Subject: Screw-driving robots for our members' meter workshops

Dear design office,

We buy equipment by tender for municipal water and heat utilities. Their meter workshops close thousands of plastic reading units by hand, and wrists and torque both suffer. We need a benchtop gantry robot that drives screws, with two screw feeders, and expect to call off 300 machines a year.

The unit's two halves are loaded together. Each is an ABS half-round of 45 mm radius and 16 mm high, with two screw bosses 54 mm apart. Screws are steel M3 pan heads in two lengths, up to 8 mm, poured in loose. Later products will have screw points anywhere in a field 200 mm wide and 100 mm deep. Fixture and work may weigh 8 kg.

We need a screw every 4 seconds, taught points found again within 0.1 mm, torque settable up to 2 N m, and up to 50 N of thrust on the bit.

The machine stands on a workbench indoors, within 850 mm wide, 850 mm deep and 750 mm high, plugs and leads included, and weighs at most 80 kg. Benches have 220 V through an IEC lead, 350 W for each machine, and air at 0.5 to 0.7 MPa.

On a stop or power cut, everything that moves work, bit or screws must lose its power, the head must not drop, and a trapped finger must come free.

Sites far apart share a few fitters. They must teach points without a computer, and change any electrical unit with hand tools without disturbing the mechanics.

Bidders are normally machine builders with their own machining, sheet metal work and assembly, who buy in castings, mouldings, extrusions, gears, springs, circuit boards, coatings and standard components.

Regards,
Purchasing, utilities' association

## Design

**Moving the work or the bridge**

The bit has to reach two feeders and a field of 200 by 100 mm, and the operator needs the fixture in front, away from the bit. The feeders stand left and right of the work with their pick-up points 450 mm apart. That sets the sideways travel at 500 mm, far more than the field needs.

I could move a whole bridge over a fixed table. Beam, columns, drive and head come to about 14 kg by estimate, so 4 m/s² takes 14 × 4 = 56 N, and a bridge 640 mm wide wants driving on both sides. Moving the work is lighter: 8 kg of load and about 1 kg of table need 9 × 4 = 36 N; I allow 50 N with friction. So the bridge stands still and carries X and Z, and the table runs 300 mm in Y. Its centre comes out 183 mm in front of the bit for loading and goes 117 mm behind it.

**One belt drive, three times**

A screw every 4 seconds leaves little time for runs of 300 mm, so I aim at 800 mm/s. A ball screw of 10 mm lead would have to turn at 4,800 rpm, where a stepper has little torque left. A 3 mm pitch belt on a 20-tooth pulley moves 60 mm a turn, so 800 rpm is enough. At 1,600 steps a turn, one step is 0.0375 mm, which suits a 0.1 mm target.

All three axes use the same 57 mm stepper. It gives about 0.6 N m when running, which is 0.6 / 0.00955 = 63 N at the belt. X needs about 32 N at 5 m/s², Y the 50 N above. I set each belt strand to 37 N. At 63 N the slack strand still has 37 − 31.5 = 5.5 N, but the motor's bearing carries 74 N of the 75 N it may, so fitters must measure the tension.

X and Y each run on two 12 mm profile rails, 54 mm apart, with four preloaded blocks. Thrust of 50 N at the bit acts 144 mm in front of the X rails' seats. That is 7.2 N m, or 133 N on each rail across the 54 mm. Z has one rail and two blocks.

The beam is a profile 76 mm deep and 90 mm high: an open channel in front for rails and belt, a closed box behind. The X motor sits inside and stands 12 mm out of the back under a sheet guard. Its columns are hollow, 30 by 76 mm, each held to the cabinet's side by four M6 screws and squared by two dowels. Taking the column ends as fixed, 16 N on each over 273 mm gives a sway of about 0.004 mm. Fixed covers lie over the X and Y belts, and the carriages reach round them, so a dropped screw doesn't land in the drive.

**A head that stays up, and a bit that gives**

A brake would hold the Z slide where it stopped, perhaps with the bit in a housing. Two tension springs do better. They pull about 21 N at the top of travel and 44 N at the bottom, against 18.5 N of weight, so without power the slide stays up or rises.

The motor pays for that. With one of these screws home and the driver pressed up 10 mm on its own spring, the slide stands 47 mm below the top and the balance springs pull 32 N. So 50 N on the bit takes 50 + 32 − 18.5 = 63.5 N, just over what the motor gives when running.

An M3 screw at 1,000 rpm sinks 8.3 mm/s. A rigid head would have to follow that exactly, so the driver floats 10 mm on a short rail against a spring, which with the driver's weight puts 25 to 46 N on the bit. The driver is built round a bought brushless gear motor with 2 N m peak and 0.85 N m continuous. The magnetised bit picks up steel screws by itself and runs in a bronze bush in a nozzle below the driver. A vacuum line ends at the hood, free for a suction nozzle later.

**From a handful to one screw**

Each feeder takes loose screws down a ramp into a turning drum. Scoops lift them and drop them between two plates over a grooved track, where they hang by their heads. A brush clears the strays. A vibrating track on leaf springs passes them to a notched disc, which turns a quarter turn for each screw; two such turns bring it in line with the bit. The groove is 3.2 mm wide and the shanks have 9 mm of depth, which suits M3 by 8. The track should swing near 120 Hz against its motor's 100 Hz; that has to be tuned on the bench.

**Holding two half-rounds**

Each housing has an acetal pocket with 0.1 mm of play round its curve. From curve to flat back the pocket measures 42 mm, where a full half-round of 45 mm radius needs 45, so the exact outline has to be asked of the buyer and the nest and its fingers cut to it. One lever presses a crossbar on both. At 0.5 MPa a 20 mm piston gives 157 N. The rod stands 17 mm from the lever's links and the bar touches at most 28 mm beyond them, so at least 157 × 17 / 28 = 95 N holds the pair.

**What 300 a year makes sensible**

Beam, columns, cabinet sides, console, Y bed and covers are sawn from 6063 profiles; the beam alone uses 300 × 0.64 = 192 m a year. The sections carry slots and screw ports, and milling is left for rail seats and openings. Carriages and plates are milled from 6061, the carriages with pockets that take the belt's pull. Decks and hood are laser-cut steel, powder coated; the feeders' fronts, backs and hoppers are stainless, and their sides are painted steel. Fixture plates are phenolic laminate, easily remade for the next product. Motors, rails, belts, valves, supplies, keypad and teach pendant are bought.

**Leads, building and service**

Supplies, drives, valves and control board stand on a tray fixed to the rear panel. Four screws free it, and it slides out as a drawer; its leads and air tubes to the rest of the machine part at one docking connector, except the pendant's lead, which is unplugged at the back. The Y motor hangs under the deck, so a lane down the tray's middle holds no units, only leads that lie low enough to pass beneath it. Leads to the head climb the left column and run through a drag chain, and a smaller chain serves the clamp. Both bend wider than their least radius: 66 mm against 48, and 33 against 28.

Assembly starts with the cabinet frame, console and decks. Then come the Y module, the bridge, the Z module, the driver, the fixture and the feeders, and then the drawer; plugs and pendant come last. Feeders only rest between fences and lift off. Each belt is tensioned by shifting its idler in a slot.

**Against the brief**

- Size: to be checked again with the screens. The model takes 765 by 760 by 670 mm with the machine's own leads, so screens and a taller cabinet have to share 750 − 670 = 80 mm of height. Behind the rear panel, 180 mm are left for the mains plug.
- Mass: about 64 kg by estimate, to be weighed. That leaves 16 kg, of which about 2 m² of clear screen, 3 mm thick, takes 2 × 3 × 1.2 = 7 kg before its frame and the longer drives asked for below. So the floor, 1.2 dm³, is aluminium: in steel it would weigh 1.2 × (7.85 − 2.7) = 6 kg more and leave only 10 kg.
- Field: met. The head reaches 250 mm either side, where 100 are needed, and the table runs at least 117 mm either way from the bit, where 50 are.
- 8 kg load: met, 50 N of 63 N.
- M3 screws in two lengths, poured in loose: to be tested. There is a feeder for each, but the tracks still have to be tuned.
- 4 s a screw: to be tested. The longest run is 309 mm, 0.55 s each way; 16 turns take 0.96 s, four Z strokes about 0.8 s and the pick-up 0.2 s, so about 3.1 s, without the slower last turn, the loading, and the homing after it, since the motors must be off while the door is open.
- 0.1 mm: to be tested. The step allows it, but the bit has 0.05 mm of play in its bush.
- 2 N m: missed at the bit. The motor gives it as a peak, but it puts 2 / 0.001 = 2 kN on the one M3 set screw that bears on the bit's flat. To carry that, the bit needs a hexagon shank and the holder a socket to match.
- 50 N thrust: missed while the Z motor runs. At rest the motor holds 126 N, where at most 50 + 44 − 18.5 = 76 N is needed, though at that pull the belt's slack strand has lost its 37 N. While it runs it falls just short at these screws, and further short lower down, because the balance springs pull harder. Z needs a motor with over 76 × 0.00955 = 0.73 N m when running, and a tighter belt.
- 350 W: missed for moments. Three steppers and the driver at full torque would draw 36 × 9.2 = 331 W, and the 24 V side adds 45 W before losses. So the X and Y drives are set to halve their current at a standstill, as both axes rest while the driver turns: that takes off 2 × 0.7 × 36 = 50 W and leaves 326 W, and both axes still hold 63 N. The supplies may then lose only 24 W, so the driver's last turn has to be slowed too, by as much as a measurement at the plug demands. The average has to be measured as well.
- Stop: met but for the feeders' drums, even if a contactor welds. With only one, a weld would leave everything live, so two stand in series, each switched by its own contact of the stop button. Either cuts axes, driver, feeders and valves, the springs hold the head up, at the top with 21 N against 18.5 N, and a dump valve takes the air off the clamp. Table and head have no brake, so they can be pushed off a finger by hand. A finger in a drum isn't shown to come free, because it would have to turn the motor back through its gears: that has to be tried, and the feeder's lid needs a switch that stops the drum. The control board reads the mirror contacts of both and gives no start while either is welded.
- Teaching: to be tested. The pendant does it without a computer, but since the door will be locked while the head can move, it must then lie outside the screens. These must be clear, and a fitter has to try whether bit and screw hole are seen well enough through them.
- Electrical service: met for the supplies, drives, valves and control board in the drawer. The motors inside the driver and the feeders can't be reached without taking these apart, so we supply both as whole spares: a feeder is unplugged and lifted off, and the driver lifts out once its plug and four screws are undone. Not shown for the axes' sensors and the console's buttons and keypad, whose fixings and leads lie behind covers or inside the console: a way to reach them has to be worked out. Missed for the axis motors, whose belts have to be slackened and set again. Each motor's pulley needs bearings of its own and a coupling. These also carry the tighter Z belt, but make each drive longer, and the cabinet taller, as the Y motor hangs only 31 mm above the tray. The head's hood gets deeper too, and the drag chain close behind it must move back.

Three weak spots remain. Nothing guards the moving table, and that can't be left to each site: the machine needs screens, within the brief's size, and a front door that stays locked while table, head or clamp can move. The axes have no encoders, so a lost step goes unseen until the next homing; they need encoders that stop the machine when a motor falls behind. And the bit can't pick up stainless or brass screws.

**Not yet safe to reach into**

The screens with their locked door, the stronger Z drive, the pulleys' own bearings and couplings, the encoders, the hexagon bit and its holder, the lid switches, and the room that all these take are not in the model that follows. The screens and lid switches hold up its release because a hand could be caught or crushed, the rest because the brief asks for them.

design.py (build123d, millimetres) builds the pieces and their assembly, and ends with product, the parts list, where each made piece names the folder of its shop programs. Its other words: bodies: what moves as one, the first standing still; joins: how the copies of a body hold; joints: a tree, each at 0 in the pose drawn; stops: copies that meet at the end of a range; loops: pins that close a linkage; couples: gears, screws, belts and cables; followers: pushed along until they touch; springs: their two ends; cables: drawn only; order: each copy with the way it comes from, and how far; show: about six seconds of the product at work; slings: cloth or cord fast to two bodies; carries: the load of its use; yearly: how many are made in a year; spec: the ratings, loads, sizes and flows of such a product; drives: what moves each axis; tools: tool points with their payload. Part 1 of 6:

FILE: design.py
"""Benchtop screw-driving gantry robot: table in Y, head in X and Z, one driver, two screw feeders."""
import math
from functools import cache
from types import SimpleNamespace

from build123d import *


UP, DOWN, RIGHT, LEFT, BACK, FORE = (0, 0, 1), (0, 0, -1), (1, 0, 0), (-1, 0, 0), (0, 1, 0), (0, -1, 0)
CUT, BOTH = Mode.SUBTRACT, (-1, 1)
ON_FLOOR = (Align.CENTER, Align.CENTER, Align.MIN)

# ---- Standard screws: ISO 4762 cap, ISO 7045 pan, ISO 10642 countersunk, ISO 4026 set
PITCH = {2: 0.4, 3: 0.5, 4: 0.7, 5: 0.8, 6: 1.0}
CLEARANCE = {2: 2.4, 3: 3.4, 4: 4.5, 5: 5.5, 6: 6.6}
STANDARD = {"Cap": "ISO4762", "Pan": "ISO7045", "Flat": "ISO10642", "Set": "ISO4026"}
HEADS = {  # diameter, height, key
    "Cap": {2: (3.8, 2, 1.5), 3: (5.5, 3, 2.5), 4: (7, 4, 3), 5: (8.5, 5, 4), 6: (10, 6, 5)},
    "Pan": {3: (5.6, 2.4, 3), 4: (8, 3.1, 4.4)},
    "Flat": {3: (6.72, 1.86, 2), 4: (8.96, 2.48, 2.5), 6: (13.44, 3.72, 4)},
    "Set": {3: (3, 0, 1.5), 4: (4, 0, 2)}}
RELIEF = 1.3  # width of the groove behind a turned thread
HEAD_ROOM = 0.8  # counterbore over the head's diameter
PIN_FIT, LEAD_IN = 0.03, 0.5  # a pin's hole is reamed so much under size to hold it, or over size to slip on it

# ---- Cabinet; its datum is the middle of the deck's front edge
DECK_Z, CABINET_W, CABINET_L, CABINET_H = 115, 640, 600, 100
SIDE_W, SIDE_WALL, SIDE_INNER_WALL = 25, 3, 4
HALF_W = CABINET_W / 2
INNER_W = HALF_W - SIDE_W
SLOT_MOUTH, SLOT_LIP, SLOT_W, SLOT_H = 6.2, 2, 11, 4.5  # T-slot 6, for M6 screws
TOP_SLOT_X, SLOT_Z = HALF_W - 13, (-17, -85)  # side slots
PORT_X, PORT_Z = HALF_W - 20, (-29, -92)  # rear panel's screws
DECK_T, DECK_SEAM, DECK_GAP = 3, 155, 0.3
FLOOR_T, FLOOR_FRONT, REAR_T, END_T = 3, -35, 3, 1.5
TRAY_T, TRAY_HALF, TRAY_FRONT, TRAY_LIP, TRAY_SCREW_Z = 3, INNER_W - 1.5, 70, 30, 21  # with the rear panel, a drawer that carries all the electrics
GLIDE_X, GLIDE_W, GLIDE_L, GLIDE_T = 288, 10, 500, 4  # they also keep the screws under the tray off the floor
TRAY_LINE = ((TRAY_FRONT, GLIDE_T + TRAY_T / 2), (CABINET_L - TRAY_T / 2, GLIDE_T + TRAY_T / 2), (CABINET_L - TRAY_T / 2, TRAY_LIP))
DOCK_X, DOCK_L, DOCK_W, DOCK_TOP, DOCK_PITCH, DOCK_PINS = -140, 200, 24, 37, 212, (90, 22)  # the drawer plugs itself in as it goes home
CROSS_W, CROSS_H, CROSS_Y = 30, 25, (15, 305, 505)
FOOT_D, FOOT_H, FOOT_WASHER, FOOT_Y = 25, 12, 4, (30, 560)
CONSOLE_TOP, CONSOLE_NOSE, CONSOLE_DROP, CONSOLE_CHIN, CONSOLE_PLINTH, CONSOLE_WALL = 16, 50, 36, 71, 38, 3
CONSOLE_PORTS = ((-5, -7.5), (-43.5, -64.5), (-31.5, -93))
CONSOLE_OUTLINE = ((0, 0), (-CONSOLE_TOP, 0), (-CONSOLE_NOSE, -CONSOLE_DROP), (-CONSOLE_NOSE, -CONSOLE_CHIN),
                   (-CONSOLE_PLINTH, -CONSOLE_CHIN), (-CONSOLE_PLINTH, -CABINET_H), (0, -CABINET_H))
SLOPE = math.degrees(math.atan2(CONSOLE_DROP, CONSOLE_NOSE - CONSOLE_TOP))
CONTROLS_DOWN = 26  # down the slope
KEYPAD_X, KEYPAD_W, KEYPAD_H, KEYPAD_CUT = -206, 138, 43, (128, 33)
BUTTON_X, BUTTON_HOLE, STOP_X, STOP_HOLE = (-46, -1, 44, 104), 19.2, 261, 22.3
SIDE_PARTS_Z, SOCKET_Y, SOCKET_HOLE, SOCKET_FLAT, SOCKET_WALL, SOCKET_ROOM = -50, 365, 16.2, 7, 3, 25  # M16 x 1 with a flat
SWITCH_X, SWITCH_CUT, DSUB_X, DSUB_CUT = 160, (30, 22), 85, (19, 10)
DSUB_FLANGE, DSUB_SHELL, DSUB_PITCH, JACK_H = (30.8, 12.5, 0.8), (16.4, 8, 6.8), 25, 4.8  # IEC 60807-3, shell E
AIR_HOLE_Y, LOOM_Y, LOOM_Z, LOOM_D = 325, 448, -52, 24
BULKHEAD_X, BULKHEAD_Y, REED_Y = -168, (545, 568), 586
LEAD_HOLE, AIR_HOLE, WALL_HOLE, LUG_T = 7, 10.5, 11, 0.8
REGULATOR_X, REGULATOR_Y, REGULATOR_Z, REGULATOR_NECK = -348, 266, -5, 30
ANGLE_T = 2
REGULATOR_LINE = ((-HALF_W - ANGLE_T / 2, -27), (-HALF_W - ANGLE_T / 2, REGULATOR_Z + ANGLE_T / 2), (-369, REGULATOR_Z + ANGLE_T / 2))
FAN_X, FAN_S, FAN_T, FAN_PITCH, INLET_X, INLET_CUT, INLET_PITCH = -130, 60, 25, 50, 220, (27.5, 31.5), 40
BOARD_L, BOARD_W, BOARD_T, BOARD_INSET, STANDOFF_H = 160, 100, 1.6, 5, 10
CLINCH_D, FAN_GUARD_T = 4.2, 2  # hole for an M3 clinch nut or standoff
CASE_FLANGE, CASE_EAR = 3, 4
CASES = {  # length, width, height, pitch of the fixing holes, places on the tray; the middle lane stays low, to pass under the Y motor
    "Motor supply": (215, 115, 30, (150, 50), [(160, 190)]), "Logic supply": (159, 97, 30, (117, 77), [(185, 325)]),
    "Stepper drive": (104, 75, 34, (112, 0), [(-100, 270), (-100, 360), (-100, 450)]), "Driver controller": (130, 80, 40, (140, 0), [(120, 435)]),
    "Stop contactor": (60, 45, 40, (70, 0), [(245, 440), (120, 515)]), "Mains terminals": (60, 25, 20, (70, 0), [(220, 500)]),
    "Dump valve": (50, 22, 30, (60, 0), [(-210, 370)]), "Air valve": (70, 22, 30, (80, 0), [(-210, 325), (-210, 280)]), "Ejector": (50, 16, 20, (60, 0), [(-210, 235)])}
SUPPLY_SCREWS = {"Motor supply": (4, 6), "Logic supply": (3, 5)}  # from below, into the tapped floors of the 350 W and the 150 W standard case; the other units have ears
BAR_SIZE, BAR_PITCH, BAR_WAYS = (64, 9, 8), 54, 6  # earth bar

# ---- Belt drive, the same on X, Y and Z. In its frame x runs toward home, z out along the motor's shaft from the belt's middle
BELT_PITCH, BELT_W, PULLEY_TEETH = 3, 15, 20  # HTD 3M
PITCH_R = BELT_PITCH * PULLEY_TEETH / (2 * math.pi)
BELT_BACK, BELT_LAND, BELT_TIP = PITCH_R + 0.8, PITCH_R - 0.38, PITCH_R - 1.52
TURN_PER_MM = 360 / (BELT_PITCH * PULLEY_TEETH)
MOTOR_FACE, DRIVE_FLOOR, RAIL_SEAT, CARRIAGE_FACE = -18.5, -9.5, -3.5, 9.5
MOTOR_S, MOTOR_L, MOTOR_PITCH, MOTOR_PILOT, MOTOR_FLANGE, MOTOR_SHAFT = 56.4, 56, 47.14, 38.1, 5, 8  # NEMA 23
HUB_START, HUB_L, FLANGE_T, PULLEY_FACE = 2, 7.5, 1, 16
RAIL_W, RAIL_H, RAIL_PITCH, RAIL_SINK, RAIL_GAUGE = 12, 8, 25, 4.5, 27  # miniature profile rail 12
BLOCK_L, BLOCK_W, BLOCK_H, BLOCK_HOLES, BLOCK_SPAN = 34.7, 27, 13, (15, 20), 32
PAD_R, CARRIAGE_L, SEAT_T = 20, 100, 3
SHOULDER_H, FREE_RAIL_PLAY = 1.5, 0.5  # both seats of a pair of rails are milled; one rail lies against its shoulder, and the carriage lines up the other
CLAMP_L, CLAMP_Y, CLAMP_SLOT, CLAMP_SINK, CLAMP_SCREW, CLAMP_GROOVE_D = 22, (-6, 19.3), 14.6, 2, 6, 1.8
KEEPER_T, KEEPER_DIMPLE, SQUEEZE, FLAG_TIP, FLAG_T, GROOVE_D = 4, 1, 0.1, 26, 2, 2.2
BEARING_BORE, BEARING_D, BEARING_W, TENSION = 5, 11, 5, 4  # bearing 685
CLIP_T, CLIP_GROOVE, CLIP_SLOT, CLIP_LUG = 0.6, 4.8, 0.7, 2.5  # DIN 471, 5 x 0.6
NECK_D, NECK_L, NECK_FLATS, AXLE_STUD = 8, 2.5, 5.2, 15  # the slot keeps the idler's axle from turning under its nut
NUT_FLATS, NUT_H, NUT_FLANGE = 8, 5, (11.8, 1, 1.8)  # DIN 6923, M5: the flange's diameter, its rim and its height at the flats
SENSOR_PITCH, SENSOR_BASE, SENSOR_LEAD, HOME = 19, 2.5, 4.6, 24
BUMPER_D, BUMPER_H, OVERRUN = 12, 15, 1  # met end on; a pair takes the table's 3.5 J in 3.5 mm, and the rails run on for 13
STOP_BLOCK, BUMPER_Z = (18, 12, 18.5), 14.5

# ---- Y module, on the cabinet's datum
TABLE_Y, Y_RANGE = 170, (-70, 230)
BED_HALF, BED_WALL, BED_RIM, BED_FLOOR, BED_SCREW_X = 53, 2, 11.5, 3, 44
Y_BELT_Z = BED_FLOOR - DRIVE_FLOOR
Y_COVER_HALF, Y_COVER_TOP, Y_COVER_T, Y_SKIRT = 55, 32, 2, 22.5
Y_END_T, Y_END_SCREWS = 2, ((51.3, 26.5), (38, 5))
Y_MOTOR_Y, Y_IDLER_Y, Y_RAIL_L = 554, 44, 425
MOTOR_PLATE = (84, 58, 6)
TABLE_W, TABLE_L, TABLE_T, TABLE_Z, TABLE_GRID = 134, 128, 10, 45, 18
SADDLE_T, SADDLE_LOW, CHEEK_X, CHEEK_L, SADDLE_HALF = 7, 13, 56.5, 66, 53

# ---- Bridge; its datum is the middle of the beam's front
COLUMN_Y, BEAM_Z, COLUMN_W, COLUMN_D, BEAM_H = 410, 416, 30, 76, 90
COLUMN_WALLS = (4, 3, 7)  # inner, outer, front and rear
COLUMN_FOOT, COLUMN_TOP, CAP_T = 12 - BEAM_Z, 45.5, 1.5
COLUMN_BOLT_Y, BEAM_PORTS = (20, 56), ((25, 36), (61, 36.5))
BEAM_WALL, X_BELT_Y = 3.5, 13.5
BEAM_LOOM = (54, 10)
X_COVER_HALF, X_COVER_FLAT, X_COVER_Y, X_COVER_EDGE, X_COVER_T, X_COVER_SCREW = 37, 24, -17, -9, 2, (345, 19)
HEAD_X, X_RANGE = 10, (-260, 240)
X_MOTOR_X, X_IDLER_X, X_RAIL_L = 283, -303.5, 625
X_CARRIAGE_T, X_BUMPER = 9, (-7.5, 8)
X_STOP_SCREW, X_STOP_GRIP = (HALF_W + 9, 17), 9  # the cover blocks carry the bumpers, and are screwed to the columns behind the cover
X_CARRIAGE_HALF = HALF_W - BUMPER_H - OVERRUN - (X_RANGE[1] - X_RANGE[0]) / 2
ARM_Z, ARM_HALF, HEAD_OFF = 43, 5, 20
GUARD_T, GUARD_W, GUARD_OUT, WINDOW = 1.2, 72, 15, (64, 60)
GUARD_LINE = [(COLUMN_D + y + GUARD_T / 2, z) for y, z in ((0, -44), (0, -31), (GUARD_OUT, -31), (GUARD_OUT, 31), (0, 31), (0, 44))]
EXIT_X, EXIT_Y, EXIT_D, EXIT_PLATE = -238, 44, 20, (58, 30, 1.5)
TRACK_X, TRACK_T = (-165, 300), 5
X_CHAIN = SimpleNamespace(width=24, height=17, pitch=20, path=(337, (66, 145), (200, 35), 35))
Y_CHAIN = SimpleNamespace(width=18, height=12, pitch=15, path=(472, (33, 180), 45))
X_CHAIN_START, X_CHAIN_Y, Y_CHAIN_START, Y_CHAIN_X, CHAIN_T = -185, 66, 555, -108, 1.5

# ---- Head; its datum is on the Z plate's back, level with the beam's middle
Z_COVER_HALF, Z_COVER_FRONT, Z_COVER_T, Z_COVER_R = 43, -62, 1.5, 6
Z_BOTTOM, Z_TOP, Z_MOUTH, HOOD_Z, HOOD_Y = -64, 251, 24, 147, 72
Z_HALF, Z_PLATE_T = Z_COVER_HALF - Z_COVER_T, DRIVE_FLOOR - MOTOR_FACE
Z_COVER_LINE = [(s * (Z_HALF + Z_COVER_T / 2), y) for s, y in ((-1, HOOD_Y), (-1, Z_COVER_FRONT + Z_COVER_T / 2), (1, Z_COVER_FRONT + Z_COVER_T / 2), (1, HOOD_Y))]
HOOD_LINE = [(y, z) for y, z in ((Z_COVER_FRONT + Z_COVER_T, Z_TOP - Z_COVER_T / 2), (HOOD_Y - Z_COVER_T / 2, Z_TOP - Z_COVER_T / 2),
                                 (HOOD_Y - Z_COVER_T / 2, HOOD_Z + Z_COVER_T / 2), (1, HOOD_Z + Z_COVER_T / 2))]
VENT, VENT_Y, VENT_Z, VENT_PITCH = (32, 5), 47, 208, 14
VACUUM_PORT, DRIVER_LEAD, HOOD_HOLE, HEIGHT_LEAD = (34, 216), (52, 211), (-28, 215), (-26, 195)
Z_RANGE, SLIDE_Z, Z_BELT_X, Z_RAIL_X, Z_MOTOR_Z, Z_IDLER_Z, Z_RAIL_L = (-40, 60), 43, 12, -22, 214, -54.5, 225
SLIDE_X, SLIDE_SPAN, SLIDE_T, EAR_X, EAR_H, Z_LUG, Z_STOP_X = (-36, 27), (-66, 88), 8, 40, 12, (76, 88), 34
SLIDE_BACK = MOTOR_FACE - CARRIAGE_FACE
SLIDE_FRONT = SLIDE_BACK - SLIDE_T
SPRING_X, SPRING_Y, SPRING_Z, POST_D, POST_STUD, POST_HEAD = 34.5, -43, (-60, 225), 8, (5, 7), 8.5
BALANCE_SPRING = SimpleNamespace(wire=1.1, outer=12, coils=100, free=129)  # the pair pulls 21 N at the top and 44 N at the bottom, against 18.5 N of weight

# ---- Driver; its datum is on the bit's axis, in the bracket's top
BIT_Y, BRACKET_Z, BRACKET_T = 283, 364, 18
DRIVER_S, DRIVER_CORNER, DRIVER_WALL, DRIVER_PORT = 56, 4, 2.5, 22
NECK_H, HOUSING_Z, DRIVER_TOP = 3, (11, 103), 110
PILOT_D, PILOT_DEPTH, PILOT_PLAY = 46, 2, 0.05  # driver and nozzle arm both sit in the bracket, so that the nozzle's bush is on the bit's axis
GEAR_MOTOR_D, GEAR_MOTOR_L, GEAR_MOTOR_PCD, GEAR_MOTOR_PILOT = 42, 82, 35, 22
HOLDER_Z, BIT_Z, BIT_D = (6, -26, -38), (-14, -134), 4
NOZZLE_Z, NOZZLE_D, NOZZLE_ARM, NOZZLE_ARM_HALF, NOZZLE_FLATS = (-58, -65, -72, -92, -97), 20, (33, 43), 9.5, 17
NOZZLE_BUSH, NOZZLE_BORE = (8, 8), 5
ARM_SIDE_PLAY = 0.15  # across the nozzle arm's seat; the seat's two long walls keep the arm square
FLOAT, FLOAT_Y, FLOAT_HALF, FLOAT_TOP, FLOAT_BLOCK_Z, FLOAT_RAIL_L = 10, (50, 58), 27, 61, 21, 75
FLOAT_SPRING = SimpleNamespace(wire=1, outer=8.4, coils=12, free=35, fitted=30)  # 10 to 31 N; with the driver's weight, 25 to 46 N on the bit
SPRING_SEAT_T, PROBE_X = 12, 11.5

# ---- Fixture; its datum is in the table's top
FIXTURE_X, FIXTURE_HALF, LAMINATE = -4, 107, 10
BASE_Y, PLATE_Y, STRIP_W, STRIP_Y, STRIP_T = (-53, 58), (-55, 55), 11, (-14, 45), 8
RISER_X, RISER_L, RISER_H = 91, 48, 20
NEST_Y, NEST_Z, BAR_W, BAR_T, BAR_SCREW_X = (-10, 51), (50, 93), 10, 6, 99
WORK_X, WORK_Y, WORK_R, WORK_Z, WORK_BOSS, WORK_BACK = 53, 39, 45, (80, 96), (27, 26), 36
WORK_PLAY, POCKET_LEAD_IN, RECESS_R, RECESS_DEPTH, NOTCH_W = 0.1, 1.5, 51, 3, 46
FINGER_X, FINGER_W, FINGER_T, FINGER_DROP, FINGER_LEAD_IN = (19, 86), 10, 4, 5, 2
CYLINDER_Y, CYLINDER_S, CYLINDER_PITCH, CYLINDER_TOP, CLAMP_STROKE = -36, 36, 25.5, 56, 20
PISTON_Z, PISTON_T, CLAMP_RESERVE = 23, 7, 2  # the crossbar meets the work before the piston ends its stroke
CLAMP_OPEN = CLAMP_RESERVE - CLAMP_STROKE
FULCRUM_Y, PIN_Z, LINK_L, LINK_T, LEVER_W, LEVER_H, PIN_D = -19, 90, 22, 2, 14, 12, 4
CROSSBAR_HALF, CROSSBAR_T = 65, 7

# ---- Feeder; its datum is the middle of the case's lower front edge
FEEDER_X, FEEDER_Y, SHELF_Z, SHELF_T, FEEDER_FOOT = 225, 271, 166, 8, 6
SHELF_HALF, SHELF_Y, POST_X, POST_Y, SHELF_POST_D, FENCE_H = 58, (-23, 189), 28, (34, 134), 14, 9
FEEDER_HALF, FEEDER_L, FEEDER_H, STEP_Y, STEP_Z, LID_Y, LID_T = 55.5, 166, 130, 69, 63, (86, 135), 3
SKIN, FEEDER_SIDE_T, FEEDER_BASE_T, WALL_T, WALL_TOP, CASE_R = 1.2, 1.5, 2, 6, 124, 4
FRONT_LINE = ((SKIN / 2, 0), (SKIN / 2, STEP_Z - SKIN / 2), (STEP_Y, STEP_Z - SKIN / 2))
FACE_LINE = ((STEP_Y + SKIN / 2, 50), (STEP_Y + SKIN / 2, FEEDER_H - SKIN / 2), (LID_Y[0], FEEDER_H - SKIN / 2))
BACK_LINE = ((LID_Y[1], FEEDER_H - SKIN / 2), (FEEDER_L - SKIN / 2, FEEDER_H - SKIN / 2), (FEEDER_L - SKIN / 2, 0))
FRONT_WALL_Y, REAR_WALL_Y = STEP_Y + SKIN, FEEDER_L - SKIN - WALL_T
COUNTER, COUNTER_CUT, FEEDER_LEAD = (29, 102), (34, 20), (43, 15)
TRACK_TOP, DISC_Y, DISC_D, DISC_T, DISC_MOTOR_Z = 65, 22, 26, 3, 51
TRACK_HALF, TRACK_LOW, TRACK_END, GROOVE_W, DISC_STEP, NOTCH_LEAD_IN, DISC_SHEET, DISC_HUB_D, DISC_SCREW_R = 3.5, 49, 142, 3.2, 0.1, 0.6, 2.5, 14, 4.5
DISC_MOTOR_S, DISC_MOTOR_L, DISC_MOTOR_PITCH, DISC_MOTOR_PILOT = 20, 46, 16, (15, 1.5)  # NEMA 8
SIDE_VENT, SIDE_VENT_GROUPS, SIDE_VENT_PITCH, GATE_HOLE, SIDE_SLOT = 5, ((106, 142), (27, 76)), (9, 12), (79, 55), (6.5, 54)
CHANNEL_X, CHANNEL_LOW = (35.5, 45.5), 38  # the counter's leads run down inside the front wall
NOTCH_R = DISC_Y - (BIT_Y - FEEDER_Y)  # the waiting screw stands under the bit's path
HOPPER_T, HOPPER_Y, HOPPER_FLOOR, HOPPER_FLAT, HOPPER_TOP = 1.5, (FRONT_WALL_Y + WALL_T, 116), 27, 12, 110
HOPPER_HALF = FEEDER_HALF - HOPPER_T
HOPPER_KNEE = HOPPER_FLOOR + HOPPER_HALF - HOPPER_FLAT  # flanks at 45 degrees
HOPPER_LINE = [(s * x, z) for s in BOTH for t, knee in [(HOPPER_T / 2, HOPPER_T / 2 * math.tan(math.pi / 8))]
               for x, z in ((HOPPER_HALF + t, HOPPER_TOP), (HOPPER_HALF + t, HOPPER_KNEE - knee), (HOPPER_FLAT + knee, HOPPER_FLOOR - t))[::-s]]
RAMP_Z, RAMP_ANGLE, RAMP_L, GATE_PLAY, GATE_H = 58, 38, 48.7, 0.7, 3  # the gate passes only screws that hang in the groove
RAMP_WAY = math.cos(math.radians(RAMP_ANGLE)), -math.sin(math.radians(RAMP_ANGLE))
RAMP_LINE = [(HOPPER_Y[0] + HOPPER_T / 2 + s * RAMP_WAY[0], z + s * RAMP_WAY[1]) for s, z in ((0, WALL_TOP), (0, RAMP_Z), (RAMP_L, RAMP_Z))]
MOUTH_R, SHIELD_END = 36, (LID_Y[1] + 1.5, 126)
SHIELD_LINE = ((HOPPER_Y[1] + HOPPER_T / 2, 15), (HOPPER_Y[1] + HOPPER_T / 2, HOPPER_TOP), SHIELD_END)
CATCH_Y, CATCH_X, CATCH_KNEE, CATCH_ANGLE, CATCH_SCREW_Y = (120, TRACK_END), 16, TRACK_TOP + 0.7, 40, (123.5, 133.5)
CATCH_LINE = [(TRACK_HALF + SKIN / 2 + x, z + x * math.tan(math.radians(CATCH_ANGLE))) for x, z in ((0, TRACK_LOW), (0, CATCH_KNEE), (CATCH_X - TRACK_HALF - SKIN / 2, CATCH_KNEE))]
DRUM_Z, DRUM_Y, DRUM_L, DRUM_TEETH, PINION_TEETH, MODULE, GEAR_W, BACKLASH = 62, 118, 33, 90, 18, 1, 6, 0.1
DRUM_HUB = REAR_WALL_Y - DRUM_Y - 0.1
DRUM_R, DRUM_BORE_R, DRUM_TURN = 43, 39, 159
SCOOPS, SCOOP_T, SCOOP_KNEE_R, SCOOP_LIP, SCOOP_RAKE, SCOOP_BACK = 6, 2.5, 30, 8, 58, 7
CAM_S, CAM_R, CAM_T = 64, 10, 6  # a square with round corners: four sweeps of the brush in a turn of the drum
BRUSH_Z, BRUSH_Y, BRUSH_SCREW_Y, BRUSH_SHAFT_D, BRUSH_FLAT, JOURNAL_D = 118, (82, 110), (88, 100), 8, 3, 5
BUSH_D, BUSH_L, BUSH_FLANGE = 7, 5, (11, 1)
ROCKER_L, ROCKER_MID, ROCKER_SWING, NOSE_R, WEIGHT, WEIGHT_R = 26, 41, 23, 4, (32, -5), 7
ROCKER_Y = DRUM_Y + DRUM_L + 0.5, REAR_WALL_Y - BUSH_FLANGE[1] - 0.3
CAM_TILT = 180 - DRUM_TURN
ROCKER_REST = math.degrees(math.acos(((BRUSH_Z - DRUM_Z) * math.cos(math.radians(CAM_TILT)) - CAM_S / 2 - NOSE_R) / ROCKER_L)) - CAM_TILT
PINION_OFF = MODULE * (DRUM_TEETH + PINION_TEETH) / 2 * math.sqrt(0.5)
SMALL_MOTOR_D, SMALL_MOTOR_L, SMALL_MOTOR_PITCH, DRUM_MOTOR_Y = 25, 48, 17, 113
LEAF_Y, LEAF_T, LEAF_Z, LEAF_LEAN, LEAF_R = (40, 60), 0.6, (8, 43), 6, 2.5  # the leaves lean back 15 degrees, so that the track throws the screws up and forward
LEAF_LINE = [(y + LEAF_T / 2, z) for y, z in ((0, LEAF_Z[0] - 5), (0, 15), (LEAF_LEAN, 37), (LEAF_LEAN, LEAF_Z[1] + 6))]
LUG_Y = [y + LEAF_LEAN for y in LEAF_Y]
SHANK_Z = TRACK_TOP - 9  # screws up to M3 x 8 hang free in track and escapement
MOTOR_ANGLE_LINE = ((DRUM_MOTOR_Y - 18, FEEDER_BASE_T + ANGLE_T / 2), (DRUM_MOTOR_Y + ANGLE_T / 2, FEEDER_BASE_T + ANGLE_T / 2), (DRUM_MOTOR_Y + ANGLE_T / 2, 34))
HOLD_T, HOLD_X, HOLD_GAP = 1.5, 13, 2.9  # 0.5 over the head of an M3 pan screw
HOLD_ARM_LINE = ((32, STEP_Y - HOLD_T / 2), (HOLD_X + HOLD_T / 2, STEP_Y - HOLD_T / 2), (HOLD_X + HOLD_T / 2, 42))
HOLD_DOWN_LINE = ((-5, TRACK_TOP + HOLD_GAP + HOLD_T / 2), (HOLD_X - HOLD_T / 2, TRACK_TOP + HOLD_GAP + HOLD_T / 2), (HOLD_X - HOLD_T / 2, 83))

# ---- Teach pendant
PENDANT_L, PENDANT_HEAD, PENDANT_GRIP, PENDANT_H, PENDANT_TURN = 200, 128, 92, 30, -5


# ======== Places ========

def facing(point, way, x=None):
    """A place whose z axis points along way."""
    return Plane(point, x_dir=x, z_dir=way).location


def grid(xs, ys, zs):
    return [(x, y, z) for x in xs for y in ys for z in zs]


def pair(middle, half):
    return middle - half, middle + half


PLACES = {}


def parts(name, places):
    """Further copies of a piece: their names, their places and the way that they come out."""
    known = PLACES.setdefault(name, [])
    copies = [f"{name}-{len(known) + k + 1}" for k in range(len(places))]
    known.extend(places)
    return SimpleNamespace(copies=copies, places=places, out=Plane(places[0]).z_dir, one=copies[0], at=places[0])


def screws(kind, d, length, datum, points, way):
    """A row of screws whose heads bear at points, driven along way."""
    row = parts(f"{kind} screw M{d}x{length}", [datum * facing(p, -Vector(way)) for p in points])
    row.kind, row.d, row.length = kind, d, length
    return row


def dowels(d, length, datum, points, way):
    """A row of dowel pins that reach from points along way."""
    row = parts(f"Dowel {d}x{length}", [datum * facing(p, way) for p in points])
    row.d, row.length = d, length
    return row


def clinch(row, grip):
    """Clinch nuts for a row of screws, on the far side of a thin sheet, grip from their heads."""
    return parts("Clinch nut", [at * facing((0, 0, -grip), DOWN) for at in row.places])


CABINET = Location((0, 0, DECK_Z))
BRIDGE = Location((0, COLUMN_Y, BEAM_Z))
HEAD = Location((HEAD_X, COLUMN_Y - HEAD_OFF, BEAM_Z))
DRIVER = Location((HEAD_X, BIT_Y, BRACKET_Z))
TABLE = Location((0, TABLE_Y, DECK_Z + TABLE_Z))
SADDLE = Location((0, TABLE_Y, DECK_Z))
FIXTURE = TABLE * Location((FIXTURE_X, 0, 0))
CARRIAGE = BRIDGE * Location((HEAD_X, 0, 0))
FLOOR = CABINET * Location((0, 0, -CABINET_H))
TRAY = FLOOR * Location((0, 0, GLIDE_T + TRAY_T))
PANEL = CABINET * Location((0, -CONSOLE_TOP, 0), (SLOPE, 0, 0)) * Location((0, -CONTROLS_DOWN, 0))
PENDANT = CABINET * Location((203, 14, 0), (0, 0, PENDANT_TURN))
REGULATOR = CABINET * Location((REGULATOR_X, REGULATOR_Y, REGULATOR_Z))


def belt_axis(frame, motor, idler, home, travel, rail_l, gauges, plate_t):
    """The pieces of one belt axis. motor, idler and home lie along frame's x; the rails lie at gauges across it."""
    middle, holes = home - travel / 2, rail_l // RAIL_PITCH
    at = lambda x, y, z: frame * Location((x, y, z))
    blocks = grid(pair(0, BLOCK_SPAN), gauges, [RAIL_SEAT])
    hub = MOTOR_FACE + HUB_START + HUB_L / 2
    return SimpleNamespace(
        frame=frame, span=abs(idler - motor), belt_at=at(motor, 0, 0) * Rotation(0, 0, 180 * (idler < motor)), middle=middle, travel=travel,
        motor_x=motor, idler_x=idler, sensor_x=home + HOME, rail_at=[at(middle, g, RAIL_SEAT) for g in gauges],
        blocks=parts("Rail block", [at(*p) for p in blocks]),
        motor=parts("Stepper", [at(motor, 0, MOTOR_FACE)]), shaft=parts("Stepper shaft", [at(motor, 0, MOTOR_FACE)]),
        pulley=parts("Pulley", [at(motor, 0, MOTOR_FACE + HUB_START)]),
        axle=parts("Idler axle", [at(idler, 0, DRIVE_FLOOR)]), idler=parts("Idler", [at(idler, 0, 0) * Rotation(0, 0, (motor - idler) % BELT_PITCH * TURN_PER_MM)]),
        inner=parts("Idler inner ring", [at(idler, 0, z) for z in (-BELT_W / 2, BELT_W / 2 - BEARING_W)]),
        outer=parts("Idler outer ring", [at(idler, 0, z) for z in (-BELT_W / 2, BELT_W / 2 - BEARING_W)]),
        clip=parts("Idler clip", [at(idler, 0, BELT_W / 2 + 0.05)]),
        clamp=parts("Belt clamp", [frame]), keeper=parts("Belt keeper", [frame]),
        sensor=parts("Home sensor", [at(home + HOME, 0, DRIVE_FLOOR)]),
        rail_screws=screws("Cap", 3, 8, frame, grid([middle + (k - (holes - 1) / 2) * RAIL_PITCH for k in range(holes)], gauges, [RAIL_SEAT + RAIL_H - RAIL_SINK]), DOWN),
        block_screws=screws("Cap", 3, 6, frame, [p for x, y, z in blocks for p in grid(pair(x, BLOCK_HOLES[0] / 2), pair(y, BLOCK_HOLES[1] / 2), [CARRIAGE_FACE + SEAT_T])], DOWN),
        motor_screws=screws("Cap", 4, 10, frame, grid(pair(motor, MOTOR_PITCH / 2), pair(0, MOTOR_PITCH / 2), [MOTOR_FACE - MOTOR_FLANGE]), UP),
        set_screw=screws("Set", 4, 4, frame, [(motor, MOTOR_SHAFT - 0.5, hub)], FORE),
        clamp_screws=screws("Flat", 4, 12, frame, grid(pair(0, CLAMP_SCREW), [0], [CARRIAGE_FACE + plate_t]), DOWN),
        keeper_screws=screws("Set", 3, 6, frame, grid(pair(0, CLAMP_SCREW), [BELT_BACK - SQUEEZE + KEEPER_T - KEEPER_DIMPLE + 6], [1]), FORE),
        sensor_screws=screws("Pan", 3, 5, frame, grid(pair(home + HOME, SENSOR_PITCH / 2), [0], [DRIVE_FLOOR + SENSOR_BASE]), DOWN))


def end_stops(axis, faces, lanes, seat):
    """A block with a bumper at each end of each lane. faces: where the carriage's two striking faces lie along the frame's x."""
    places = [axis.frame * Location((axis.middle + face + s * (axis.travel / 2 + OVERRUN + BUMPER_H), y, seat), (0, 0, 90 + 90 * s)) for s, face in zip(BOTH, faces) for y in lanes]
    axis.stops, axis.bumpers = parts("Stop block", places), parts("Bumper", [at * facing((0, 0, BUMPER_Z), RIGHT) for at in places])
    axis.stop_screws = [screws("Cap", 4, 12, at, grid(pair(-STOP_BLOCK[0] / 2, STOP_BLOCK[0] / 4), [0], [-4.5]), UP) for at in places]


X = belt_axis(BRIDGE * facing((HEAD_X, X_BELT_Y, 0), FORE, LEFT), HEAD_X - X_MOTOR_X, HEAD_X - X_IDLER_X, -X_RANGE[0], X_RANGE[1] - X_RANGE[0], X_RAIL_L, pair(0, RAIL_GAUGE), X_CARRIAGE_T)
Y = belt_axis(CABINET * facing((0, TABLE_Y, Y_BELT_Z), UP, FORE), TABLE_Y - Y_MOTOR_Y, TABLE_Y - Y_IDLER_Y, -Y_RANGE[0], Y_RANGE[1] - Y_RANGE[0], Y_RAIL_L, pair(0, RAIL_GAUGE), SADDLE_T)
Z = belt_axis(HEAD * facing((Z_BELT_X, MOTOR_FACE, SLIDE_Z), FORE, UP), Z_MOTOR_Z - SLIDE_Z, Z_IDLER_Z - SLIDE_Z, Z_RANGE[1], Z_RANGE[1] - Z_RANGE[0], Z_RAIL_L, [Z_BELT_X - Z_RAIL_X], SLIDE_T)
X.bumpers = parts("Bumper", [BRIDGE * facing((s * HALF_W, X_BUMPER[0], z), (-s, 0, 0)) for s in BOTH for z in pair(0, X_BUMPER[1])])
end_stops(Y, pair(0, SADDLE_HALF), pair(0, RAIL_GAUGE), RAIL_SEAT)
end_stops(Z, [z - SLIDE_Z for z in Z_LUG], [Z_BELT_X - Z_STOP_X], DRIVE_FLOOR)
for axis, behind in ((X, MOTOR_FACE), (Y, DRIVE_FLOOR - BED_FLOOR), (Z, MOTOR_FACE)):
    axis.nut = parts("Nut M5", [axis.frame * facing((axis.idler_x, 0, behind), DOWN)])
X.rails, Y.rails, Z.rails = parts("X rail", X.rail_at), parts("Y rail", Y.rail_at), parts("Z rail", Z.rail_at)
X.belt, Y.belt, Z.belt = parts("X belt", [X.belt_at]), parts("Y belt", [Y.belt_at]), parts("Z belt", [Z.belt_at])

# Cabinet
CROSS_LOW = -DECK_T - CROSS_H
cross_members = parts("Cross member", [CABINET * Location((0, y, -DECK_T)) for y in CROSS_Y])
cross_screws = [screws("Cap", 5, 16, CABINET, grid([s * (INNER_W + SIDE_INNER_WALL)], [v for y in CROSS_Y for v in pair(y, 8)], [SLOT_Z[0]]), (-s, 0, 0)) for s in BOTH]
console_screws = screws("Cap", 4, 40, CABINET, grid((-200, -90, 90, 200), [CROSS_W], [-8]), FORE)
console_ends = parts("Console end", [CABINET * Location((x, 0, 0)) for x in (-HALF_W - END_T, HALF_W)])
end_screws = [screws("Pan", 3, 8, CABINET, [(s * (HALF_W + END_T), y, z) for y, z in CONSOLE_PORTS], (-s, 0, 0)) for s in BOTH]
bed_screws = screws("Cap", 5, 35, CABINET, grid(pair(0, BED_SCREW_X), CROSS_Y, [CROSS_LOW]), UP)
floor_screws = screws("Pan", 4, 10, FLOOR, grid(pair(0, TOP_SLOT_X), (60, 300, 540), [-FLOOR_T]) + grid(pair(0, 150), [-18], [-FLOOR_T]), UP)
rear_screws = screws("Pan", 4, 10, CABINET, grid(pair(0, PORT_X), [CABINET_L + REAR_T], PORT_Z), FORE)
feet = parts("Foot", [FLOOR * facing(p, DOWN) for p in grid(pair(0, TOP_SLOT_X), FOOT_Y, [-FLOOR_T])])
foot_screws = screws("Pan", 4, 12, FLOOR, grid(pair(0, TOP_SLOT_X), FOOT_Y, [-FLOOR_T - FOOT_WASHER]), UP)
KEYPAD, STOP = PANEL * Location((KEYPAD_X, 0, 0)), PANEL * Location((STOP_X, 0, 0))
buttons = parts("Button", [PANEL * Location((x, 0, 0)) for x in BUTTON_X])
button_nuts = parts("Button nut", [at * facing((0, 0, -CONSOLE_WALL), DOWN) for at in buttons.places])
STOP_NUT = STOP * facing((0, 0, -CONSOLE_WALL), DOWN)
SWITCH, DSUB, INLET = (CABINET * facing((x, CABINET_L + REAR_T, SIDE_PARTS_Z), BACK, RIGHT) for x in (SWITCH_X, DSUB_X, INLET_X))
sockets = parts("Round socket", [CABINET * facing((s * HALF_W, SOCKET_Y, SIDE_PARTS_Z), (s, 0, 0), BACK) for s in BOTH])
plugs = parts("Round plug", sockets.places)
bulkheads = parts("Bulkhead fitting", [CABINET * Location((BULKHEAD_X, y, 0)) for y in BULKHEAD_Y])
FAN = CABINET * facing((FAN_X, CABINET_L, SIDE_PARTS_Z), FORE, RIGHT)
fan_screws = screws("Pan", 4, 30, FAN, grid(pair(0, FAN_PITCH / 2), pair(0, FAN_PITCH / 2), [FAN_T + FAN_GUARD_T]), DOWN)
inlet_screws = screws("Pan", 3, 6, INLET, grid(pair(0, INLET_PITCH / 2), [0], [3]), DOWN)
cases = {name: parts(name, [TRAY * Location((x, y, 0)) for x, y in size[-1]]) for name, size in CASES.items()}
case_holes = lambda name, x=0, y=0, z=0: sorted(set(grid(pair(x, CASES[name][3][0] / 2), pair(y, CASES[name][3][1] / 2), [z])))
case_screws = screws("Pan", 3, 6, TRAY, [p for name, size in CASES.items() if name not in SUPPLY_SCREWS for x, y in size[-1] for p in case_holes(name, x, y, CASE_FLANGE)], DOWN)
supply_screws = [screws("Pan", *size, TRAY, case_holes(name, *CASES[name][-1][0], -TRAY_T), UP) for name, size in SUPPLY_SCREWS.items()]
DRAWER_PLUG, DRAWER_SOCKET = TRAY * Location((DOCK_X, TRAY_FRONT + DOCK_W / 2, 0)), FLOOR * Location((DOCK_X, TRAY_FRONT - DOCK_W / 2 - 0.5, 0))
dock_screws = [screws("Pan", 3, 6, at, grid(pair(0, DOCK_PITCH / 2), [0], [CASE_FLANGE]), DOWN) for at in (DRAWER_PLUG, DRAWER_SOCKET)]
BOARD = TRAY * Location((-120, 160, STANDOFF_H - TRAY_T))
BOARD_HOLES = grid(pair(0, BOARD_L / 2 - BOARD_INSET), pair(0, BOARD_W / 2 - BOARD_INSET), [0]) + grid([0], pair(0, 19), [0])
BOARD_PLUGS = {}  # name: x, y and pins of a socket, in two rows
for side, row in ((1, {"Reed": 2, "Height": 3, "Z home": 3, "X home": 3, "Ejector": 3, "Vacuum valve": 2, "Clamp valve": 2, "Driver": 4, "Z drive": 3, "Y drive": 3, "X drive": 3, "Supply": 2}),
                  (-1, {"Keypad": 4, "Pendant": 4, "Left feeder": 3, "Right feeder": 3, "Start": 2, "Reset": 2, "Halt": 2, "Repeat": 2, "Y home": 3, "Stop": 5})):
    widths = [2.5 * pins + (4 if side > 0 else 6) for pins in row.values()]
    BOARD_PLUGS.update({name: (sum(widths[:k]) + (widths[k] - sum(widths)) / 2, side * (BOARD_W / 2 - 6), pins) for k, (name, pins) in enumerate(row.items())})
BOARD_PLUGS.update({"Switched supply": (53, -16, 3), "Dump valve": (38, -16, 2)})
standoffs = parts("Standoff", [BOARD * Location((x, y, -STANDOFF_H)) for x, y, z in BOARD_HOLES])
board_screws = screws("Pan", 3, 6, BOARD, [(x, y, BOARD_T) for x, y, z in BOARD_HOLES], DOWN)
REGULATOR_BOLTS = grid([-HALF_W - ANGLE_T], pair(REGULATOR_Y, 27), [SLOT_Z[0]])
regulator_screws = screws("Cap", 6, 8, CABINET, REGULATOR_BOLTS, RIGHT)
COLUMN_BOLTS = [grid([s * (HALF_W + COLUMN_WALLS[0])], [COLUMN_Y + y for y in COLUMN_BOLT_Y], SLOT_Z) for s in BOTH]
slot_nuts = parts("Slot nut", [CABINET * facing((math.copysign(HALF_W - SLOT_LIP, x), y, z), (math.copysign(1, x), 0, 0), BACK) for x, y, z in COLUMN_BOLTS[0] + COLUMN_BOLTS[1] + REGULATOR_BOLTS])
air_elbows = parts("Air elbow", [REGULATOR * facing((0, s * 20, -20), (0, s, 0), DOWN) for s in BOTH])
tray_screws = screws("Pan", 3, 6, FLOOR, grid((-250, -190, -60, 60, 170), [CABINET_L + REAR_T], [TRAY_SCREW_Z]), FORE)
glides = parts("Tray glide", [FLOOR * Location((x, TRAY_FRONT + 10, 0)) for x in pair(0, GLIDE_X)])
EARTH_X = 265
deck_studs = parts("Earth stud", [CABINET * facing((x, y, 0), DOWN, RIGHT) for x, y in ((-FEEDER_X, 380), (-40, 75), (180, 75))])  # left, middle and right deck
earths = parts("Earth lock washer", [FLOOR * facing((EARTH_X, CABINET_L - TRAY_T, TRAY_SCREW_Z), FORE, RIGHT),  # drawer
                                     CABINET * facing((-225, CROSS_W, SLOT_Z[0]), BACK, UP), CABINET * facing((-110, -39.5, -63.9), BACK, UP),  # frame, console
                                     *[at * Location((0, 0, DECK_T), (0, 0, turn)) for at, turn in zip(deck_studs.places, (-90, 90, 90))]])
lugs = parts("Earth lug", [at * Location((0, 0, LUG_T)) for at in earths.places])
earth_nuts = parts("Earth nut", [at * Location((0, 0, 2 * LUG_T)) for at in (earths.at, *earths.places[3:])])
earth_stud = screws("Pan", 4, 12, earths.at, [(0, 0, -TRAY_T - REAR_T)], UP)
earth_screw, console_earth_screw = (screws("Pan", 4, length, at, [(0, 0, 2 * LUG_T)], DOWN) for length, at in zip((10, 6), earths.places[1:]))
earth_bars = parts("Earth bar", [TRAY * Location((235, 556, 0), (0, 0, 180)), CABINET * facing((-140, CROSS_W, SLOT_Z[0]), BACK, RIGHT)])  # drawer, frame
earth_bar_screws = [screws("Pan", 4, length, at, grid(pair(0, BAR_PITCH / 2), [0], [BAR_SIZE[2]]), DOWN) for length, at in zip((12, 16), earth_bars.places)]
LOOM_BUSH, REED_BUSH = CABINET * facing((-INNER_W, LOOM_Y, LOOM_Z), RIGHT), CABINET * Location((BULKHEAD_X, REED_Y, 0))
AIR_BUSH = CABINET * facing((-HALF_W, AIR_HOLE_Y, SIDE_PARTS_Z), LEFT)

# Keypad and pendant
KEYPAD_KEYS = [(-52, 12), *[(x, -13) for x in (-52, -38, -23, -8)], *[(x, y) for x in (6, 21, 36, 51) for y in (12, 0)]]
keypad_keys = parts("Keypad key", [KEYPAD * Location((x, y, 2)) for x, y in KEYPAD_KEYS])
green_keys = parts("Keypad run key", [KEYPAD * Location((x, y, 2)) for x, y in ((-52, 0), (13, -13), (45, -13))])
PENDANT_PLUG = PENDANT * facing((-12, 0, 16), FORE, RIGHT)
jack_posts = [parts("Jack post", [at * Location((x, 0, DSUB_FLANGE[2]), (0, 0, 90)) for x in pair(0, DSUB_PITCH / 2)]) for at in (DSUB, PENDANT_PLUG)]
thumb_screws = [parts("Thumb screw", [at * Location((0, 0, JACK_H)) for at in row.places]) for row in jack_posts]
FERRITE = CABINET * Location((188, -CONSOLE_NOSE - 8.5, -78))
PENDANT_KEYS = [(0, 98), (0, 87), (0, 79), *[(s * x, y) for s in BOTH for x, y in ((14, 83), (28, 87), (28, 79))], *[(x, y) for x in range(-28, 29, 14) for y in range(14, 70, 11)]]
MEMBRANE = PENDANT * Location((0, 0, PENDANT_H - 1))
pendant_keys = parts("Pendant key", [MEMBRANE * Location((x, y, 0)) for x, y in PENDANT_KEYS if (x, y) != (28, 14)])
red_keys = parts("Pendant stop key", [MEMBRANE * Location((x, y, 0)) for x, y in ((28, 14), (40, 112))])
pendant_lamps = parts("Pendant lamp", [MEMBRANE * Location((x, 117, 0)) for x in (-42, -32)])

# Y module and table
MOTOR_PLATE_AT = CABINET * Location((0, Y_MOTOR_Y, 0))
motor_plate_screws = screws("Cap", 4, 12, MOTOR_PLATE_AT, grid(pair(0, 36), pair(0, 20), [-MOTOR_PLATE[2]]), UP)
y_ends = parts("Y end plate", [CABINET * Location((0, y, 0)) for y in (0, CABINET_L - Y_END_T)])
y_end_screws = [[screws("Pan", d, 10, CABINET, grid(pair(0, x), [y], [z]), way) for d, (x, z) in zip((3, 4), Y_END_SCREWS)] for y, way in ((0, BACK), (CABINET_L, FORE))]
table_screws = screws("Cap", 4, 14, TABLE, grid(pair(0, CHEEK_X + 5), pair(0, 1.5 * TABLE_GRID), [-5]), DOWN)
table_pins = dowels(4, 12, TABLE, grid(pair(0, CHEEK_X + 5), [TABLE_GRID / 2], [-TABLE_T - 6]), UP)

# Bridge
RIGHT_COLUMN, LEFT_COLUMN = BRIDGE * Location((HALF_W, 0, 0)), BRIDGE * Location((-HALF_W, COLUMN_D, 0), (0, 0, 180))
caps = parts("Column cap", [at * Location((0, 0, COLUMN_TOP)) for at in (RIGHT_COLUMN, LEFT_COLUMN)])
cap_screws = screws("Pan", 3, 8, BRIDGE, grid(pair(0, HALF_W + 25), (4, COLUMN_D - 4), [COLUMN_TOP + CAP_T]), DOWN)
column_screws = [screws("Cap", 6, 10, CABINET, bolts, (-s, 0, 0)) for s, bolts in zip(BOTH, COLUMN_BOLTS)]
column_pins = [dowels(6, 8, CABINET, [(s * (HALF_W - SIDE_WALL - 1), COLUMN_Y + y, z) for y, z in zip(COLUMN_BOLT_Y, (-40, -68))], (s, 0, 0)) for s in BOTH]  # they square the bridge
beam_screws = [screws("Cap", 6, 16, BRIDGE, [(s * (HALF_W + COLUMN_WALLS[0]), y, v * z) for y, z in BEAM_PORTS for v in BOTH], (-s, 0, 0)) for s in BOTH]
cover_blocks = parts("Cover block", [BRIDGE * Location((HALF_W, 0, 0)), BRIDGE * Location((-HALF_W, 0, 0), (0, 180, 0))])

cover_block_screws = screws("Cap", 4, 16, BRIDGE, grid(pair(0, X_STOP_SCREW[0]), [-X_STOP_GRIP], pair(0, X_STOP_SCREW[1])), BACK)
x_cover_screws = screws("Pan", 3, 25, BRIDGE, grid(pair(0, X_COVER_SCREW[0]), [X_COVER_Y], pair(0, X_COVER_SCREW[1])), BACK)
GUARD = BRIDGE * Location((X_MOTOR_X, 0, 0))
guard_screws = screws("Pan", 3, 5, GUARD, grid(pair(0, 20), [COLUMN_D + GUARD_T], pair(0, 39)), FORE)
EXIT = BRIDGE * Location((EXIT_X, EXIT_Y, BEAM_H / 2))
exit_screws = screws("Pan", 3, 5, EXIT, grid((-34, -20), [0], [EXIT_PLATE[2]]), DOWN)
EXIT_BUSH, COLUMN_BUSH = EXIT * Location((0, 0, EXIT_PLATE[2])), BRIDGE * facing((-HALF_W, *BEAM_LOOM), RIGHT)
TRACK = BRIDGE * Location((0, X_CHAIN_Y, BEAM_H / 2))
track_screws = screws("Flat", 3, 12, TRACK, grid((-140, 70, 280), [-5], [TRACK_T]), DOWN)
X_CHAIN_AT = TRACK * Location((X_CHAIN_START, 0, TRACK_T))
x_foot_screws = screws("Flat", 3, 12, X_CHAIN_AT, grid((-8, 8), [-5], [0]), DOWN)
Y_CHAIN_AT = CABINET * Location((Y_CHAIN_X, Y_CHAIN_START, 0), (0, 0, -90))
y_foot_screws = screws("Pan", 3, 5, Y_CHAIN_AT, grid((-2, 10), [-15], [2]), DOWN)

# Head
head_screws = screws("Cap", 5, 14, HEAD, grid(pair(0, 35), [-3.5], pair(0, ARM_Z)), BACK)
head_pins = dowels(4, 16, HEAD, [(-8, -8, ARM_Z), (25, -8, -ARM_Z)], BACK)
z_cover_screws = [screws("Pan", 3, 8, HEAD, grid([s * Z_COVER_HALF], [-Z_PLATE_T / 2 - 0.5], (-23, 133)), (-s, 0, 0)) for s in BOTH]
hood_side_screws = screws("Pan", 3, 8, HEAD, grid([-Z_COVER_HALF], [-Z_PLATE_T / 2 - 0.5], (160, 232)), RIGHT)
hood_screws = screws("Pan", 3, 8, HEAD, grid(pair(0, 25), [-Z_PLATE_T / 2], [Z_TOP]), DOWN)
X_HOLDER = HEAD * facing((25, HOOD_Y, HOOD_HOLE[1]), BACK, RIGHT)
x_holder_screws = screws("Pan", 3, 5, X_HOLDER, grid((-8, 8), [15], [2]), DOWN)
hood_nuts = clinch(x_holder_screws, 2 + Z_COVER_T)
VACUUM_ELBOW = HEAD * facing((-Z_COVER_HALF, *VACUUM_PORT), LEFT, FORE)
VACUUM_NUT = VACUUM_ELBOW * facing((0, 0, -Z_COVER_T), DOWN)
GROMMET = HEAD * facing((-Z_COVER_HALF, *DRIVER_LEAD), LEFT)
HOOD_BUSH = HEAD * facing((HOOD_HOLE[0], HOOD_Y, HOOD_HOLE[1]), BACK)
SENSOR_BUSH = HEAD * facing((Z_BELT_X, 12, HOOD_Z), DOWN)
upper_posts = parts("Upper post", [HEAD * facing((x, -Z_PLATE_T, SPRING_Z[1]), FORE) for x in pair(0, SPRING_X)])
lower_posts = parts("Lower post", [HEAD * facing((x, SLIDE_FRONT, SPRING_Z[0]), FORE) for x in pair(0, SPRING_X)])
UPPER_POST_L, LOWER_POST_L = -SPRING_Y - Z_PLATE_T, SLIDE_FRONT - SPRING_Y
BALANCE_L = SPRING_Z[1] - SPRING_Z[0] - (POST_D - 2)
balance_springs = parts("Balance spring", [HEAD * Location((x, SPRING_Y, SPRING_Z[0] + POST_D / 2 - 1)) for x in pair(0, SPRING_X)])

# Driver
FLOAT_SEAT_Y = FLOAT_Y[1] + BLOCK_H
FLOAT_RAIL = DRIVER * facing((0, FLOAT_SEAT_Y, FLOAT_BLOCK_Z + FLOAT / 2), FORE, UP)
float_block = parts("Rail block", [DRIVER * facing((0, FLOAT_SEAT_Y, FLOAT_BLOCK_Z), FORE, UP)])
float_rail_screws = screws("Cap", 3, 8, FLOAT_RAIL, grid((-RAIL_PITCH, 0, RAIL_PITCH), [0], [RAIL_H - RAIL_SINK]), DOWN)
float_screws = screws("Cap", 3, 6, float_block.at, grid(pair(0, BLOCK_HOLES[0] / 2), pair(0, BLOCK_HOLES[1] / 2), [BLOCK_H + SEAT_T]), DOWN)
bracket_screws = screws("Cap", 5, 16, DRIVER, grid(pair(0, 19), [FLOAT_Y[0] + SEAT_T], [-BRACKET_T / 2]), FORE)
FLOAT_ROD = DRIVER * Location((0, sum(FLOAT_Y) / 2, FLOAT_TOP))
SPRING_SEAT = FLOAT_ROD * Location((0, 0, FLOAT_SPRING.fitted))
FLOAT_NUT = SPRING_SEAT * Location((0, 0, SPRING_SEAT_T))
SEAT_BACK = FLOAT_SEAT_Y - sum(FLOAT_Y) / 2
seat_screws = screws("Cap", 4, 25, SPRING_SEAT, grid((-14, 21), [SEAT_BACK - 18], [SPRING_SEAT_T / 2]), BACK)
PROBE = SPRING_SEAT * Location((PROBE_X, 2, 0))
PROBE_NUT = PROBE * Location((0, 0, SPRING_SEAT_T), (0, 0, 90))
arm_screws = screws("Cap", 4, 20, DRIVER, grid(pair(0, 5), [sum(NOZZLE_ARM) / 2], [-8]), DOWN)
NOZZLE_NUT = DRIVER * Location((0, 0, NOZZLE_Z[1]))
DRIVER_BOLT = GEAR_MOTOR_PCD / 2 * math.sqrt(0.5)
driver_screws = screws("Cap", 4, 20, DRIVER, grid(pair(0, DRIVER_BOLT), pair(0, DRIVER_BOLT), [-13]), UP)
GEAR_MOTOR_HOLES = grid(pair(0, GEAR_MOTOR_PCD / 2), [0], [0]) + grid([0], pair(0, GEAR_MOTOR_PCD / 2), [0])
gear_motor_screws = screws("Cap", 4, 14, DRIVER * Location((0, 0, NECK_H)), GEAR_MOTOR_HOLES, UP)
DRIVER_SOCKET, NOZZLE = DRIVER * Location((0, 0, DRIVER_TOP)), DRIVER * Rotation(0, 0, 35)
socket_nuts = parts("Socket nut", [*sockets.places, DRIVER_SOCKET])
lower_cap_screws = screws("Flat", 3, 16, DRIVER, grid(pair(0, DRIVER_PORT), pair(0, DRIVER_PORT), [NECK_H]), UP)
upper_cap_screws = screws("Flat", 3, 16, DRIVER, grid(pair(0, DRIVER_PORT), pair(0, DRIVER_PORT), [DRIVER_TOP]), DOWN)
GEAR_MOTOR = DRIVER * facing((0, 0, HOUSING_Z[0]), DOWN, LEFT)
holder_screw = screws("Set", 4, 4, DRIVER, [(0, 7.5, -6)], FORE)
bit_screws = [screws("Set", 3, 6, DRIVER, [(0, 7.5, -23)], FORE), screws("Set", 3, 6, DRIVER, [(8, 0, -20.5)], LEFT)]  # on the flat and on the round

# Fixture
PLATE_TOP = 2 * LAMINATE
